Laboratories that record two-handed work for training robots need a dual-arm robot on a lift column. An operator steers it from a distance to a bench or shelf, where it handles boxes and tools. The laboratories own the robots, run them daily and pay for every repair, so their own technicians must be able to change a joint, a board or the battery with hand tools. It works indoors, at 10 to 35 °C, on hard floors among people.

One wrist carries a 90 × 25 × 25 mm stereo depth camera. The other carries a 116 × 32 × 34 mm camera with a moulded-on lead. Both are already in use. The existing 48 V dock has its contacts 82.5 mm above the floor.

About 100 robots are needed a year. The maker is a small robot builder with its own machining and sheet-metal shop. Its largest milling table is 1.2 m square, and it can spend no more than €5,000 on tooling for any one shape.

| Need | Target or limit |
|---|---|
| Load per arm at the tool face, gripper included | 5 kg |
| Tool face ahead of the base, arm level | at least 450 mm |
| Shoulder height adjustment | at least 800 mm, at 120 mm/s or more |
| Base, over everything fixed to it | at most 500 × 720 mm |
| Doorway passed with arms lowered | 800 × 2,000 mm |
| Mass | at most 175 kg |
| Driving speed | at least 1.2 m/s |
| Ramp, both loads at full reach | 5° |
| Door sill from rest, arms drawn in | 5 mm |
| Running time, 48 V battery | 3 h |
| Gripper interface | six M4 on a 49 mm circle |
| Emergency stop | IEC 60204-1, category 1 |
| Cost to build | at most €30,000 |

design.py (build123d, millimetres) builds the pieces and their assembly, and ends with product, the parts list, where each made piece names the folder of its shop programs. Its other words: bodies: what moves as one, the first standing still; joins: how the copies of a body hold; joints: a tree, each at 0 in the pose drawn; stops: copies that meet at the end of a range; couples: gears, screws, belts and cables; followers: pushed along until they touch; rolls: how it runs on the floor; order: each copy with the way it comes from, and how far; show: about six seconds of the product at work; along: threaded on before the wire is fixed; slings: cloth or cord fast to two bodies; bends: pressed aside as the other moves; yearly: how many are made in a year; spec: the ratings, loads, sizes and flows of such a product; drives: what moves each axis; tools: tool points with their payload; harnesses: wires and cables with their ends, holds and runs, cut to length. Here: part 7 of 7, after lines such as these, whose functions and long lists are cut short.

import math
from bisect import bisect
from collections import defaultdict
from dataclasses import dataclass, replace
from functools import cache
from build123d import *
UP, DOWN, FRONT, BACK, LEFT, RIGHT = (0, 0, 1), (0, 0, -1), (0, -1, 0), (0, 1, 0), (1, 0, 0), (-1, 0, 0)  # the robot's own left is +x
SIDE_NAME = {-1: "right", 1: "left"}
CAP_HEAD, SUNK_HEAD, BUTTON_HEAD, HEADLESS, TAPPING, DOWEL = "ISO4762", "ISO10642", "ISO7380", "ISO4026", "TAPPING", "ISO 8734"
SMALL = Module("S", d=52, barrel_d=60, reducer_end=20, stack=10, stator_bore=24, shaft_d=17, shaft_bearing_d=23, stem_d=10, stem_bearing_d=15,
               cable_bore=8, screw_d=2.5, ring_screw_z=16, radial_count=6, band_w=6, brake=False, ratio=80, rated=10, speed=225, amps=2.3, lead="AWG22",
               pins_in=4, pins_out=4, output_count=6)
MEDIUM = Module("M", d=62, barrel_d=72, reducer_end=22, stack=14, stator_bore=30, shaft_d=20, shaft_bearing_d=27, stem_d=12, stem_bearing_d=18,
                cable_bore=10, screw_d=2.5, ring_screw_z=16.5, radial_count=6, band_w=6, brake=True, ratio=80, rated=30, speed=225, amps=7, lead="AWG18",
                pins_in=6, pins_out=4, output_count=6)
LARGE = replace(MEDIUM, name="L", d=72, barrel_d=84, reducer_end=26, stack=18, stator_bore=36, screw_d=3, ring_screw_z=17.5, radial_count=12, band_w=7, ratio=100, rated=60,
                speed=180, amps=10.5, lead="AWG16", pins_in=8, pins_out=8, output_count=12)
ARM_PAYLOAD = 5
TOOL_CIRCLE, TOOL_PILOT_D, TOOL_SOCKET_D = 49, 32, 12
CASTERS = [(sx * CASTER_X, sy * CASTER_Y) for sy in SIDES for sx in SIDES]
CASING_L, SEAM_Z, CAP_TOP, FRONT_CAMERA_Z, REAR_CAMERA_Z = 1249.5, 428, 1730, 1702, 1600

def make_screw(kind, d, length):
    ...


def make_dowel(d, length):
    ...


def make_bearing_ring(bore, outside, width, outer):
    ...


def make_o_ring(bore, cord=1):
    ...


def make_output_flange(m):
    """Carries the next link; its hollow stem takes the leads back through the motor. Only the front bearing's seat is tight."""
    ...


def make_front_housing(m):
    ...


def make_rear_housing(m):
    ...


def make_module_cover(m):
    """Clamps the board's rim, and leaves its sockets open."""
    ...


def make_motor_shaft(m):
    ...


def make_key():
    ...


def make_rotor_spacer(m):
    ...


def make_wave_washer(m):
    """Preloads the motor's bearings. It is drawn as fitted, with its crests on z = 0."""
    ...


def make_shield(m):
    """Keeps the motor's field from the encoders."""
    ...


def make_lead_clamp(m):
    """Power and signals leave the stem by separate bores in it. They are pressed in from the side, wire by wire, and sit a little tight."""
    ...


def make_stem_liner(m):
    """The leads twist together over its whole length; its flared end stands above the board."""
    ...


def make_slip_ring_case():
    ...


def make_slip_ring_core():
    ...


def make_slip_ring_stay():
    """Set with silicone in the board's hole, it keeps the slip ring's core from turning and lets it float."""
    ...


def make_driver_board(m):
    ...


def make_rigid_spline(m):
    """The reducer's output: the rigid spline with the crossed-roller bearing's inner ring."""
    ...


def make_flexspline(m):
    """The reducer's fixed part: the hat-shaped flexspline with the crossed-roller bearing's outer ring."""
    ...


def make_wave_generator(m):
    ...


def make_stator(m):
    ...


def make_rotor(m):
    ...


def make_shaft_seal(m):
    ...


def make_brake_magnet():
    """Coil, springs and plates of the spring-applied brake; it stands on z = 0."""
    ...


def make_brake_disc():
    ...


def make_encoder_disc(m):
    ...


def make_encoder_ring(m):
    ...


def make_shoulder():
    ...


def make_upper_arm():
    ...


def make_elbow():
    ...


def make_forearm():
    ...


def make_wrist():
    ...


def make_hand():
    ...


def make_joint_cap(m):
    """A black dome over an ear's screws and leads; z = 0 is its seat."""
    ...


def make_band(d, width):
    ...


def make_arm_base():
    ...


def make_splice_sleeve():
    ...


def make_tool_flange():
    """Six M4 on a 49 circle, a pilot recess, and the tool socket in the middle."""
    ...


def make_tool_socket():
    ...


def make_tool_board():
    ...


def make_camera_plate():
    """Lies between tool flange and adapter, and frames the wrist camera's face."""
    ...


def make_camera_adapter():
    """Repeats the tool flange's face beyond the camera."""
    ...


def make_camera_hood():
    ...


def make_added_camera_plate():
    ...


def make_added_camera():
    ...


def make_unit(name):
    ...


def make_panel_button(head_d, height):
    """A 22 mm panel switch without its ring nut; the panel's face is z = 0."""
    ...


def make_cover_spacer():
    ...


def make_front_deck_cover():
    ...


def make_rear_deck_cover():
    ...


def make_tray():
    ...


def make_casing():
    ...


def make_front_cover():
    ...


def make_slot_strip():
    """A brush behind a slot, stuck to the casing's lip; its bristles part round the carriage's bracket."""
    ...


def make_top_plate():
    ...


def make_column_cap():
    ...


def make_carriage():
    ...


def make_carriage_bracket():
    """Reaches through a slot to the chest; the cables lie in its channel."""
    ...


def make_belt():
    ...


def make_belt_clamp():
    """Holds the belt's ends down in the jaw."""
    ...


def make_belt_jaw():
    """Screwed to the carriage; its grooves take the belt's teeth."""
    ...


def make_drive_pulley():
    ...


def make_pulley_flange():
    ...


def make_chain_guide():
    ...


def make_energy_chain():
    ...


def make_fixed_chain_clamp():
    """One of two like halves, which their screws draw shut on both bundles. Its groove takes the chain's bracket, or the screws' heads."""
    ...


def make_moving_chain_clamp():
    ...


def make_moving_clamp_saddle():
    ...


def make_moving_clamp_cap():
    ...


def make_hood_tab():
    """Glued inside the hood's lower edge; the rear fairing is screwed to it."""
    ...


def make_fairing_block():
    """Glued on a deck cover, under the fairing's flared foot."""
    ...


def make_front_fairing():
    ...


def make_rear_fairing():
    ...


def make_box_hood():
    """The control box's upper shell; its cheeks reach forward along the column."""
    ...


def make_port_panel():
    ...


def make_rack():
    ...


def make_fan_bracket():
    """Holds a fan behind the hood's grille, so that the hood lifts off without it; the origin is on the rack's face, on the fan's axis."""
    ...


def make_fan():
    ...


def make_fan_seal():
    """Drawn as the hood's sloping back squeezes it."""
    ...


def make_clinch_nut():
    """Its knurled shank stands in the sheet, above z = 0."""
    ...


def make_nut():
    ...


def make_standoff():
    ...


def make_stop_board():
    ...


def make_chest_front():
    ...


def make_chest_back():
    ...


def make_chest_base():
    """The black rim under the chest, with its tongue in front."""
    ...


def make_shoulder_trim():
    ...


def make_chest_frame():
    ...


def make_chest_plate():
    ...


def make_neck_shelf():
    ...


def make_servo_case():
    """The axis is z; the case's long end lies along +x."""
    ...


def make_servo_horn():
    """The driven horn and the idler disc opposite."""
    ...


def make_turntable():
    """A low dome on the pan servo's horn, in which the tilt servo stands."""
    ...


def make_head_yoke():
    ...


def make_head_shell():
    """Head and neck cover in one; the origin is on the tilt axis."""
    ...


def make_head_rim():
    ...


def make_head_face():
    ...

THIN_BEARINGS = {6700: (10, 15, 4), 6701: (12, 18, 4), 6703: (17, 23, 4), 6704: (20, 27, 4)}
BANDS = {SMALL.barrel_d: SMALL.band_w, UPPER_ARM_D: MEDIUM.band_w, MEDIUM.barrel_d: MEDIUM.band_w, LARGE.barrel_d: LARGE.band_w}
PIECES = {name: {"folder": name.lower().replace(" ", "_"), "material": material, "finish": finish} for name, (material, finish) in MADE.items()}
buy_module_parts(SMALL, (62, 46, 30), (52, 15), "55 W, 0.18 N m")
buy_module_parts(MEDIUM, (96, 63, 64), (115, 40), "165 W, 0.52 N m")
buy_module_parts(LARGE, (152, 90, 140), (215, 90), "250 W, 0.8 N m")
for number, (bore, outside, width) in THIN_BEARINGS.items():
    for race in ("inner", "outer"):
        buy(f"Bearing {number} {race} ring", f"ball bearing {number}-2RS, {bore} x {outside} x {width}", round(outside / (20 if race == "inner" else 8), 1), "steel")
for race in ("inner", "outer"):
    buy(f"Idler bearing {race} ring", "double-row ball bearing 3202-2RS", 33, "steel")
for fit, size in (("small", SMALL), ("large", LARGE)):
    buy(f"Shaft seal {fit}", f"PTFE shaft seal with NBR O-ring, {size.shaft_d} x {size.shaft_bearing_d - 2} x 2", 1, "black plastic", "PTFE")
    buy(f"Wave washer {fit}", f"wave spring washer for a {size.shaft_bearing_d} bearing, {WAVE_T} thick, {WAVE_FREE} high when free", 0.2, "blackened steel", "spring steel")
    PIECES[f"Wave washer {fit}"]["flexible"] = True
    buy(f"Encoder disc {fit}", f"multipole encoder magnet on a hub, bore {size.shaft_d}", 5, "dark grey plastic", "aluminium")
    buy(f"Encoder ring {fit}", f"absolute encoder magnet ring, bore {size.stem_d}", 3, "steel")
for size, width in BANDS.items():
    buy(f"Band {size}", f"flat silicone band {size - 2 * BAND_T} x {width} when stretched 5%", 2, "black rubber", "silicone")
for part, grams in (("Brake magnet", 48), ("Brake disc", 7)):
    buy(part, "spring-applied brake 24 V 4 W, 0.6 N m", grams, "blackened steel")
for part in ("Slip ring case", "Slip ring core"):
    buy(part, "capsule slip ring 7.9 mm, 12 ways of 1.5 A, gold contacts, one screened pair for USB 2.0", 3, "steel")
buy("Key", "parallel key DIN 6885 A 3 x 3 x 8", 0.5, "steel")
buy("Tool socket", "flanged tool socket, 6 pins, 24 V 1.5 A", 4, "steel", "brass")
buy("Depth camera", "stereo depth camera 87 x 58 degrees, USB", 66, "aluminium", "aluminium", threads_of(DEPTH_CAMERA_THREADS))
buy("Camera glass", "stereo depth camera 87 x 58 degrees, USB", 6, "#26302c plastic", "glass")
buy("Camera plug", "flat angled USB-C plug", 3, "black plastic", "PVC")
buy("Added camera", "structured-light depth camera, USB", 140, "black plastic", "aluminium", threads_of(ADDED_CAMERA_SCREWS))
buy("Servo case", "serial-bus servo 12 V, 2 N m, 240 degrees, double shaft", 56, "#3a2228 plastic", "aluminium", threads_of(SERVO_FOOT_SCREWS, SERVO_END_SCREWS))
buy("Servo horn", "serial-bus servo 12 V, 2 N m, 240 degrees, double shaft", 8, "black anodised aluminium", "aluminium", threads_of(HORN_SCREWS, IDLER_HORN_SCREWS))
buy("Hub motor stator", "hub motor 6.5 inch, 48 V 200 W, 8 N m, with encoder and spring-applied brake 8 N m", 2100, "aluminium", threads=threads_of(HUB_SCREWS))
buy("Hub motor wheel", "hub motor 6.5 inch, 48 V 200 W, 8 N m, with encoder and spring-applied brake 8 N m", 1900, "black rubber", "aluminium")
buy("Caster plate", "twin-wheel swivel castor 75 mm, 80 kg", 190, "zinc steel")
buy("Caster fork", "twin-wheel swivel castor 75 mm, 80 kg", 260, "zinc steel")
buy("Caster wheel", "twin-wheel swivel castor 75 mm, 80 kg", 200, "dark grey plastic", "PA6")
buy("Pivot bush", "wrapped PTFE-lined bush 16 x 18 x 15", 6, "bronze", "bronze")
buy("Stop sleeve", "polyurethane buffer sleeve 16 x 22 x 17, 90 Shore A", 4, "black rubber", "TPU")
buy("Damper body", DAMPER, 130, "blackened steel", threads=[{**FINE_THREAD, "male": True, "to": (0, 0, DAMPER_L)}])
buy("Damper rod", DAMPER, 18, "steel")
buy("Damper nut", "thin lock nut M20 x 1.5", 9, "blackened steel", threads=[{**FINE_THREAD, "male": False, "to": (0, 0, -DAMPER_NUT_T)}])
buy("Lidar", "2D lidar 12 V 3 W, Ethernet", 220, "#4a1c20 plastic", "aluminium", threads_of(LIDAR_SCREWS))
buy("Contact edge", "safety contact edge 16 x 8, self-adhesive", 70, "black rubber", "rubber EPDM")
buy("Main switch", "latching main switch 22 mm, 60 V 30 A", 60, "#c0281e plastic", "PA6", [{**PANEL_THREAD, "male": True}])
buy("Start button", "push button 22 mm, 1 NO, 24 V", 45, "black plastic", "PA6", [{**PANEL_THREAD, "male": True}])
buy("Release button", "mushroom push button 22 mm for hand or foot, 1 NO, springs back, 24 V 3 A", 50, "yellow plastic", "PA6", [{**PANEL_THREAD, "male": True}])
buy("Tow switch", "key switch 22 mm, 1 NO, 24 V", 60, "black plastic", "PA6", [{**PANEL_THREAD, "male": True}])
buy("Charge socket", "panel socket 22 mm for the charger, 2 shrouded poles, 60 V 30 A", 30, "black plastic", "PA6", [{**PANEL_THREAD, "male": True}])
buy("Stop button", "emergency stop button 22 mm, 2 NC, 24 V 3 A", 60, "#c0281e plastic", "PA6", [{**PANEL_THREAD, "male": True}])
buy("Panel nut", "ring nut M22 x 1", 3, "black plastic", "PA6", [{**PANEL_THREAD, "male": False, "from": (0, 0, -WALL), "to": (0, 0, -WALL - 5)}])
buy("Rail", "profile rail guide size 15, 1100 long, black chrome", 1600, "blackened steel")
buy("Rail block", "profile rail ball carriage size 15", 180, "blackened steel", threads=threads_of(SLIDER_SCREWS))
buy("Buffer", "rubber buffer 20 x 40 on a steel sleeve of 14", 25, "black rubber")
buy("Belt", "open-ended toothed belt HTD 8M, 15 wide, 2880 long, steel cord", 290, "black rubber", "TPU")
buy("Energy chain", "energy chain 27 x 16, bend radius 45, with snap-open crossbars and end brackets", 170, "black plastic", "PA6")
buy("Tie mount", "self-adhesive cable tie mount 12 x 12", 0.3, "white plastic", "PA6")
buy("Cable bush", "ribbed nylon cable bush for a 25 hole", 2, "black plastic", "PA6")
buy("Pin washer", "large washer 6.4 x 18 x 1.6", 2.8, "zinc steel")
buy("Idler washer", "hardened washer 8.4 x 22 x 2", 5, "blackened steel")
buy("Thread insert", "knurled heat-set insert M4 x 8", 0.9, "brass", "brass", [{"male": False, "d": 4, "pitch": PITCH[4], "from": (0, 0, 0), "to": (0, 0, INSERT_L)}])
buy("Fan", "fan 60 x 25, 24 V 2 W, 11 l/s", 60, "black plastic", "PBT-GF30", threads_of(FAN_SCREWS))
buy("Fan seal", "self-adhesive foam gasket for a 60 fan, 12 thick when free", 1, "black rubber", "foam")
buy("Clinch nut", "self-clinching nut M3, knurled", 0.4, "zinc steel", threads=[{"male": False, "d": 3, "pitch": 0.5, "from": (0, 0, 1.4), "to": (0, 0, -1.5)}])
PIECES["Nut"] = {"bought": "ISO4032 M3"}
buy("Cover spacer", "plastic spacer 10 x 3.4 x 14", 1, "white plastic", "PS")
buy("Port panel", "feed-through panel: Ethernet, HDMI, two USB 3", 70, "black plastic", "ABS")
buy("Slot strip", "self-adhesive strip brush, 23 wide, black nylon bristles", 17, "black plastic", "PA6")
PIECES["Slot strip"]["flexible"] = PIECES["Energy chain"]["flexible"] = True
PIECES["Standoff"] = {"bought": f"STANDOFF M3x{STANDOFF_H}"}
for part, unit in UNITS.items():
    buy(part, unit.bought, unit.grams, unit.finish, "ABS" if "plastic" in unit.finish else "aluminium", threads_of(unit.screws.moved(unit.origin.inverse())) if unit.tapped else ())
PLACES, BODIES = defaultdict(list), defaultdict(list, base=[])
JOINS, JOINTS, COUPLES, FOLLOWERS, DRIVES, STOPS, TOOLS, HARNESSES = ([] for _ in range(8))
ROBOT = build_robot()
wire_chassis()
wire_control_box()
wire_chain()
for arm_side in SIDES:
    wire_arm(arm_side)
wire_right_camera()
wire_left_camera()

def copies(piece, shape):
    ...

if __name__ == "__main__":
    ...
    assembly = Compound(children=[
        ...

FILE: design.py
        *copies("Rear housing L", make_rear_housing(LARGE)),  # Rear housing L
        *copies("Output flange L", make_output_flange(LARGE)),  # Output flange L
        *copies("Dowel 4x8", make_dowel(4, 8)),  # Dowel 4x8
        *copies("Wave washer large", make_wave_washer(LARGE)),  # Wave washer large
        *copies("Front housing L", make_front_housing(LARGE)),  # Front housing L
        *copies("Stator L", make_stator(LARGE)),  # Stator L
        *copies("Shaft seal large", make_shaft_seal(LARGE)),  # Shaft seal large
        *copies("Motor shaft L", make_motor_shaft(LARGE)),  # Motor shaft L
        *copies("Key", make_key()),  # Key
        *copies("Rotor L", make_rotor(LARGE)),  # Rotor L
        *copies("Rotor spacer large", make_rotor_spacer(LARGE)),  # Rotor spacer large
        *copies("Bearing 6704 inner ring", make_bearing_ring(*THIN_BEARINGS[6704], outer=False)),  # Bearing 6704 inner ring
        *copies("Bearing 6704 outer ring", make_bearing_ring(*THIN_BEARINGS[6704], outer=True)),  # Bearing 6704 outer ring
        *copies("Bearing 6701 inner ring", make_bearing_ring(*THIN_BEARINGS[6701], outer=False)),  # Bearing 6701 inner ring
        *copies("Bearing 6701 outer ring", make_bearing_ring(*THIN_BEARINGS[6701], outer=True)),  # Bearing 6701 outer ring
        *copies("O-ring L", make_o_ring(LARGE.stator_d)),  # O-ring L
        *copies("Wave generator L", make_wave_generator(LARGE)),  # Wave generator L
        *copies("Rigid spline L", make_rigid_spline(LARGE)),  # Rigid spline L
        *copies("Flexspline L", make_flexspline(LARGE)),  # Flexspline L
        *copies("Cap screw M2.5x20", make_screw(CAP_HEAD, 2.5, 20)),  # Cap screw M2.5x20
        *copies("Shield L", make_shield(LARGE)),  # Shield L
        *copies("Cap screw M2.5x12", make_screw(CAP_HEAD, 2.5, 12)),  # Cap screw M2.5x12
        *copies("Cap screw M2.5x6", make_screw(CAP_HEAD, 2.5, 6)),  # Cap screw M2.5x6
        *copies("Brake magnet", make_brake_magnet()),  # Brake magnet
        *copies("Brake disc", make_brake_disc()),  # Brake disc
        *copies("Cap screw M2.5x10", make_screw(CAP_HEAD, 2.5, 10)),  # Cap screw M2.5x10
        *copies("Encoder disc large", make_encoder_disc(LARGE)),  # Encoder disc large
        *copies("Encoder ring large", make_encoder_ring(LARGE)),  # Encoder ring large
        *copies("Driver board L", make_driver_board(LARGE)),  # Driver board L
        *copies("Module cover L", make_module_cover(LARGE)),  # Module cover L
        *copies("Countersunk screw M2x8", make_screw(SUNK_HEAD, 2, 8)),  # Countersunk screw M2x8
        *copies("Countersunk screw M3x10", make_screw(SUNK_HEAD, 3, 10)),  # Countersunk screw M3x10
        *copies("Drive pulley", make_drive_pulley()),  # Drive pulley
        *copies("Countersunk screw M3x8", make_screw(SUNK_HEAD, 3, 8)),  # Countersunk screw M3x8
        *copies("Pulley flange", make_pulley_flange()),  # Pulley flange
        *copies("Belt", make_belt()),  # Belt
        *copies("Belt clamp", make_belt_clamp()),  # Belt clamp
        *copies("Belt jaw", make_belt_jaw()),  # Belt jaw
        *copies("Cap screw M4x25", make_screw(CAP_HEAD, 4, 25)),  # Cap screw M4x25
        *copies("Carriage", make_carriage()),  # Carriage
        *copies("Carriage bracket", make_carriage_bracket()),  # Carriage bracket
        *copies("Dowel 6x20", make_dowel(6, 20)),  # Dowel 6x20
        *copies("Cap screw M6x16", make_screw(CAP_HEAD, 6, 16)),  # Cap screw M6x16
        *copies("Chain guide", make_chain_guide()),  # Chain guide
        *copies("Cap screw M4x16", make_screw(CAP_HEAD, 4, 16)),  # Cap screw M4x16
        *copies("Fixed chain clamp", make_fixed_chain_clamp()),  # Fixed chain clamp
        *copies("Moving chain clamp", make_moving_chain_clamp()),  # Moving chain clamp
        *copies("Moving clamp saddle", make_moving_clamp_saddle()),  # Moving clamp saddle
        *copies("Moving clamp cap", make_moving_clamp_cap()),  # Moving clamp cap
        *copies("Energy chain", make_energy_chain()),  # Energy chain
        *copies("Cap screw M4x50", make_screw(CAP_HEAD, 4, 50)),  # Cap screw M4x50
        *copies("Top plate", make_top_plate()),  # Top plate
        *copies("Cap screw M5x45", make_screw(CAP_HEAD, 5, 45)),  # Cap screw M5x45
        *copies("Cap screw M8x16", make_screw(CAP_HEAD, 8, 16)),  # Cap screw M8x16
        *copies("Rack", make_rack()),  # Rack
        *copies("Standoff", make_standoff()),  # Standoff
        *copies("Clinch nut", make_clinch_nut()),  # Clinch nut
        *copies("Converter 24 V", make_unit("Converter 24 V")),  # Converter 24 V
        *copies("Button screw M4x8", make_screw(BUTTON_HEAD, 4, 8)),  # Button screw M4x8
        *copies("Converter 12 V", make_unit("Converter 12 V")),  # Converter 12 V
        *copies("Arm controller", make_unit("Arm controller")),  # Arm controller
        *copies("Lower hub", make_unit("Lower hub")),  # Lower hub
        *copies("Ethernet switch", make_unit("Ethernet switch")),  # Ethernet switch
        *copies("Main computer", make_unit("Main computer")),  # Main computer
        *copies("Stop board", make_stop_board()),  # Stop board
        *copies("Brake chopper", make_unit("Brake chopper")),  # Brake chopper
        *copies("Fan bracket", make_fan_bracket()),  # Fan bracket
        *copies("Fan", make_fan()),  # Fan
        *copies("Fan seal", make_fan_seal()),  # Fan seal
        *copies("Cap screw M5x8", make_screw(CAP_HEAD, 5, 8)),  # Cap screw M5x8
        *copies("Front cover", make_front_cover()),  # Front cover
        *copies("Countersunk screw M3x20", make_screw(SUNK_HEAD, 3, 20)),  # Countersunk screw M3x20
        *copies("Cap screw M3x16", make_screw(CAP_HEAD, 3, 16)),  # Cap screw M3x16
        *copies("Chest plate", make_chest_plate()),  # Chest plate
        *copies("Chest frame", make_chest_frame()),  # Chest frame
        *copies("Countersunk screw M6x25", make_screw(SUNK_HEAD, 6, 25)),  # Countersunk screw M6x25
        *copies("Chest hub", make_unit("Chest hub")),  # Chest hub
        *copies("Servo adapter", make_unit("Servo adapter")),  # Servo adapter
        *copies("Cap screw M3x20", make_screw(CAP_HEAD, 3, 20)),  # Cap screw M3x20
        *copies("Voice module", make_unit("Voice module")),  # Voice module
        *copies("Neck shelf", make_neck_shelf()),  # Neck shelf
        *copies("Servo case", make_servo_case()),  # Servo case
        *copies("Servo horn", make_servo_horn()),  # Servo horn
        *copies("Cap screw M2.5x8", make_screw(CAP_HEAD, 2.5, 8)),  # Cap screw M2.5x8
        *copies("Turntable", make_turntable()),  # Turntable
        *copies("Cap screw M2x5", make_screw(CAP_HEAD, 2, 5)),  # Cap screw M2x5
        *copies("Head shell", make_head_shell()),  # Head shell
        *copies("Head yoke", make_head_yoke()),  # Head yoke
        *copies("Tapping screw 2.9x9.5", make_screw(TAPPING, 2.9, 9.5)),  # Tapping screw 2.9x9.5
        *copies("Head rim", make_head_rim()),  # Head rim
        *copies("Head face", make_head_face()),  # Head face
        *copies("Cap screw M4x10", make_screw(CAP_HEAD, 4, 10)),  # Cap screw M4x10
        *copies("Arm base", make_arm_base()),  # Arm base
        *copies("Dowel 4x12", make_dowel(4, 12)),  # Dowel 4x12
        *copies("Lead clamp large", make_lead_clamp(LARGE)),  # Lead clamp large
        *copies("Shoulder trim", make_shoulder_trim()),  # Shoulder trim
        *copies("Shoulder", make_shoulder()),  # Shoulder
        *copies("Band 84", make_band(84, BANDS[84])),  # Band 84
        *copies("Upper arm", make_upper_arm()),  # Upper arm
        *copies("Splice sleeve", make_splice_sleeve()),  # Splice sleeve
        *copies("Countersunk screw M2.5x8", make_screw(SUNK_HEAD, 2.5, 8)),  # Countersunk screw M2.5x8
        *copies("Band 70", make_band(70, BANDS[70])),  # Band 70
        *copies("Elbow", make_elbow()),  # Elbow
        *copies("Rear housing M", make_rear_housing(MEDIUM)),  # Rear housing M
        *copies("Output flange M", make_output_flange(MEDIUM)),  # Output flange M
        *copies("Front housing M", make_front_housing(MEDIUM)),  # Front housing M
        *copies("Stator M", make_stator(MEDIUM)),  # Stator M
        *copies("Motor shaft M", make_motor_shaft(MEDIUM)),  # Motor shaft M
        *copies("Rotor M", make_rotor(MEDIUM)),  # Rotor M
        *copies("O-ring M", make_o_ring(MEDIUM.stator_d)),  # O-ring M
        *copies("Wave generator M", make_wave_generator(MEDIUM)),  # Wave generator M
        *copies("Rigid spline M", make_rigid_spline(MEDIUM)),  # Rigid spline M
        *copies("Flexspline M", make_flexspline(MEDIUM)),  # Flexspline M
        *copies("Shield M", make_shield(MEDIUM)),  # Shield M
        *copies("Driver board M", make_driver_board(MEDIUM)),  # Driver board M
        *copies("Module cover M", make_module_cover(MEDIUM)),  # Module cover M
        *copies("Lead clamp small", make_lead_clamp(SMALL)),  # Lead clamp small
        *copies("Stem liner L", make_stem_liner(LARGE)),  # Stem liner L
        *copies("Stem liner M", make_stem_liner(MEDIUM)),  # Stem liner M
        *copies("Stem liner S", make_stem_liner(SMALL)),  # Stem liner S
        *copies("Slip ring case", make_slip_ring_case()),  # Slip ring case
        *copies("Slip ring core", make_slip_ring_core()),  # Slip ring core
        *copies("Slip ring stay", make_slip_ring_stay()),  # Slip ring stay
        *copies("Band 72", make_band(72, BANDS[72])),  # Band 72
        *copies("Forearm", make_forearm()),  # Forearm
        *copies("Rear housing S", make_rear_housing(SMALL)),  # Rear housing S
        *copies("Output flange S", make_output_flange(SMALL)),  # Output flange S
        *copies("Dowel 3x8", make_dowel(3, 8)),  # Dowel 3x8
        *copies("Wave washer small", make_wave_washer(SMALL)),  # Wave washer small
        *copies("Front housing S", make_front_housing(SMALL)),  # Front housing S
        *copies("Stator S", make_stator(SMALL)),  # Stator S
        *copies("Shaft seal small", make_shaft_seal(SMALL)),  # Shaft seal small
        *copies("Motor shaft S", make_motor_shaft(SMALL)),  # Motor shaft S
        *copies("Rotor S", make_rotor(SMALL)),  # Rotor S
        *copies("Rotor spacer small", make_rotor_spacer(SMALL)),  # Rotor spacer small
        *copies("Bearing 6703 inner ring", make_bearing_ring(*THIN_BEARINGS[6703], outer=False)),  # Bearing 6703 inner ring
        *copies("Bearing 6703 outer ring", make_bearing_ring(*THIN_BEARINGS[6703], outer=True)),  # Bearing 6703 outer ring
        *copies("Bearing 6700 inner ring", make_bearing_ring(*THIN_BEARINGS[6700], outer=False)),  # Bearing 6700 inner ring
        *copies("Bearing 6700 outer ring", make_bearing_ring(*THIN_BEARINGS[6700], outer=True)),  # Bearing 6700 outer ring
        *copies("O-ring S", make_o_ring(SMALL.stator_d)),  # O-ring S
        *copies("Wave generator S", make_wave_generator(SMALL)),  # Wave generator S
        *copies("Rigid spline S", make_rigid_spline(SMALL)),  # Rigid spline S
        *copies("Flexspline S", make_flexspline(SMALL)),  # Flexspline S
        *copies("Shield S", make_shield(SMALL)),  # Shield S
        *copies("Encoder disc small", make_encoder_disc(SMALL)),  # Encoder disc small
        *copies("Encoder ring small", make_encoder_ring(SMALL)),  # Encoder ring small
        *copies("Driver board S", make_driver_board(SMALL)),  # Driver board S
        *copies("Module cover S", make_module_cover(SMALL)),  # Module cover S
        *copies("Band 60", make_band(60, BANDS[60])),  # Band 60
        *copies("Wrist", make_wrist()),  # Wrist
        *copies("Hand", make_hand()),  # Hand
        *copies("Tool flange", make_tool_flange()),  # Tool flange
        *copies("Tool socket", make_tool_socket()),  # Tool socket
        *copies("Tool board", make_tool_board()),  # Tool board
        *copies("Camera hood", make_camera_hood()),  # Camera hood
        *copies("Camera plate", make_camera_plate()),  # Camera plate
        *copies("Camera adapter", make_camera_adapter()),  # Camera adapter
        *copies("Joint cap L", make_joint_cap(LARGE)),  # Joint cap L
        *copies("Countersunk screw M2x16", make_screw(SUNK_HEAD, 2, 16)),  # Countersunk screw M2x16
        *copies("Joint cap M", make_joint_cap(MEDIUM)),  # Joint cap M
        *copies("Countersunk screw M2x14", make_screw(SUNK_HEAD, 2, 14)),  # Countersunk screw M2x14
        *copies("Joint cap S", make_joint_cap(SMALL)),  # Joint cap S
        *copies("Added camera plate", make_added_camera_plate()),  # Added camera plate
        *copies("Added camera", make_added_camera()),  # Added camera
        *copies("Chest back", make_chest_back()),  # Chest back

        *copies("Countersunk screw M4x16", make_screw(SUNK_HEAD, 4, 16)),  # Countersunk screw M4x16
        *copies("Chest front", make_chest_front()),  # Chest front
        *copies("Tapping screw 3.5x13", make_screw(TAPPING, 3.5, 13)),  # Tapping screw 3.5x13
        *copies("Chest base", make_chest_base()),  # Chest base
        *copies("Front deck cover", make_front_deck_cover()),  # Front deck cover
        *copies("Front fairing", make_front_fairing()),  # Front fairing
        *copies("Cover spacer", make_cover_spacer()),  # Cover spacer
        *copies("Countersunk screw M3x25", make_screw(SUNK_HEAD, 3, 25)),  # Countersunk screw M3x25
        *copies("Casing", make_casing()),  # Casing
        *copies("Set screw M4x12", make_screw(HEADLESS, 4, 12)),  # Set screw M4x12
        *copies("Slot strip", make_slot_strip()),  # Slot strip
        *copies("Rear deck cover", make_rear_deck_cover()),  # Rear deck cover
        *copies("Rear fairing", make_rear_fairing()),  # Rear fairing
        *copies("Box hood", make_box_hood()),  # Box hood
        *copies("Hood tab", make_hood_tab()),  # Hood tab
        *copies("Fairing block", make_fairing_block()),  # Fairing block
        *copies("Countersunk screw M4x10", make_screw(SUNK_HEAD, 4, 10)),  # Countersunk screw M4x10
        *copies("Stop button", make_panel_button(40, 30)),  # Stop button
        *copies("Port panel", make_port_panel()),  # Port panel
        *copies("Button screw M3x8", make_screw(BUTTON_HEAD, 3, 8)),  # Button screw M3x8
        *copies("Nut", make_nut()),  # Nut
        *copies("Column cap", make_column_cap()),  # Column cap
        *copies("Front camera", make_unit("Front camera")),  # Front camera
        *copies("Tapping screw 2.9x19", make_screw(TAPPING, 2.9, 19)),  # Tapping screw 2.9x19
        *copies("Tray", make_tray()),  # Tray
    ])


def arm_moves(**arms):
    return {f"{who} J{k}": angle for who, angles in arms.items() for k, angle in enumerate(angles, 1)}


product = {
    "name": "Dual-arm robot on a lift column",
    "yearly": 100,
    "pieces": PIECES,
    "bodies": dict(BODIES),
    "joins": JOINS,
    "joints": JOINTS,
    "stops": STOPS,
    "couples": COUPLES,
    "followers": FOLLOWERS,
    "bends": [[f"Slot strip-{k}", f"Carriage bracket-{k}"] for k in (1, 2)],
    "slings": [["Energy chain-1", "base", "chest"]],
    "drives": DRIVES,
    "tools": TOOLS,
    "rolls": {"along": FRONT, "wheels": [*([f"{who} wheel", f"Hub motor wheel-{k}"] for k, who in enumerate(SIDE_NAME.values(), 1)),
                                         *([f"caster wheel {k}", f"Caster wheel-{k}"] for k in range(1, len(CASTERS) + 1))]},
    "harnesses": HARNESSES,
    "order": ROBOT.steps,
    "show": [{"move": {"roll": 300, "head pan": 45}, "seconds": 1.2},
             {"move": {"lift": -350, "head pan": 0, "head tilt": -55, **arm_moves(right=(75, -25, 40, 115, 0, 0), left=(-75, 45, -55, 25, -30, 0))}, "seconds": 2},
             {"move": arm_moves(right=(65, -15, 30, 130, 85, -90), left=(-65, 35, -45, 10, 55, 90)), "seconds": 1.2},
             {"move": {"lift": 150, "head pan": -35, "head tilt": -25}, "seconds": 2},
             {"move": {"roll": 0, "lift": 0, "head pan": 0, "head tilt": 0, **arm_moves(right=[0] * 6, left=[0] * 6)}, "seconds": 1.6}],
    "spec": {"grams": 157000, "size": [None, None, CAP_TOP], "volts": 48, "run_hours": 3,
             "mates": [[f"Tool flange-{k}", f"PCD {TOOL_CIRCLE}"] for k in (1, 2)],
             "loads": [{"on": tool["on"], "newtons": 10 * ARM_PAYLOAD, "way": DOWN, "at": tool["at"]} for tool in TOOLS]},
}
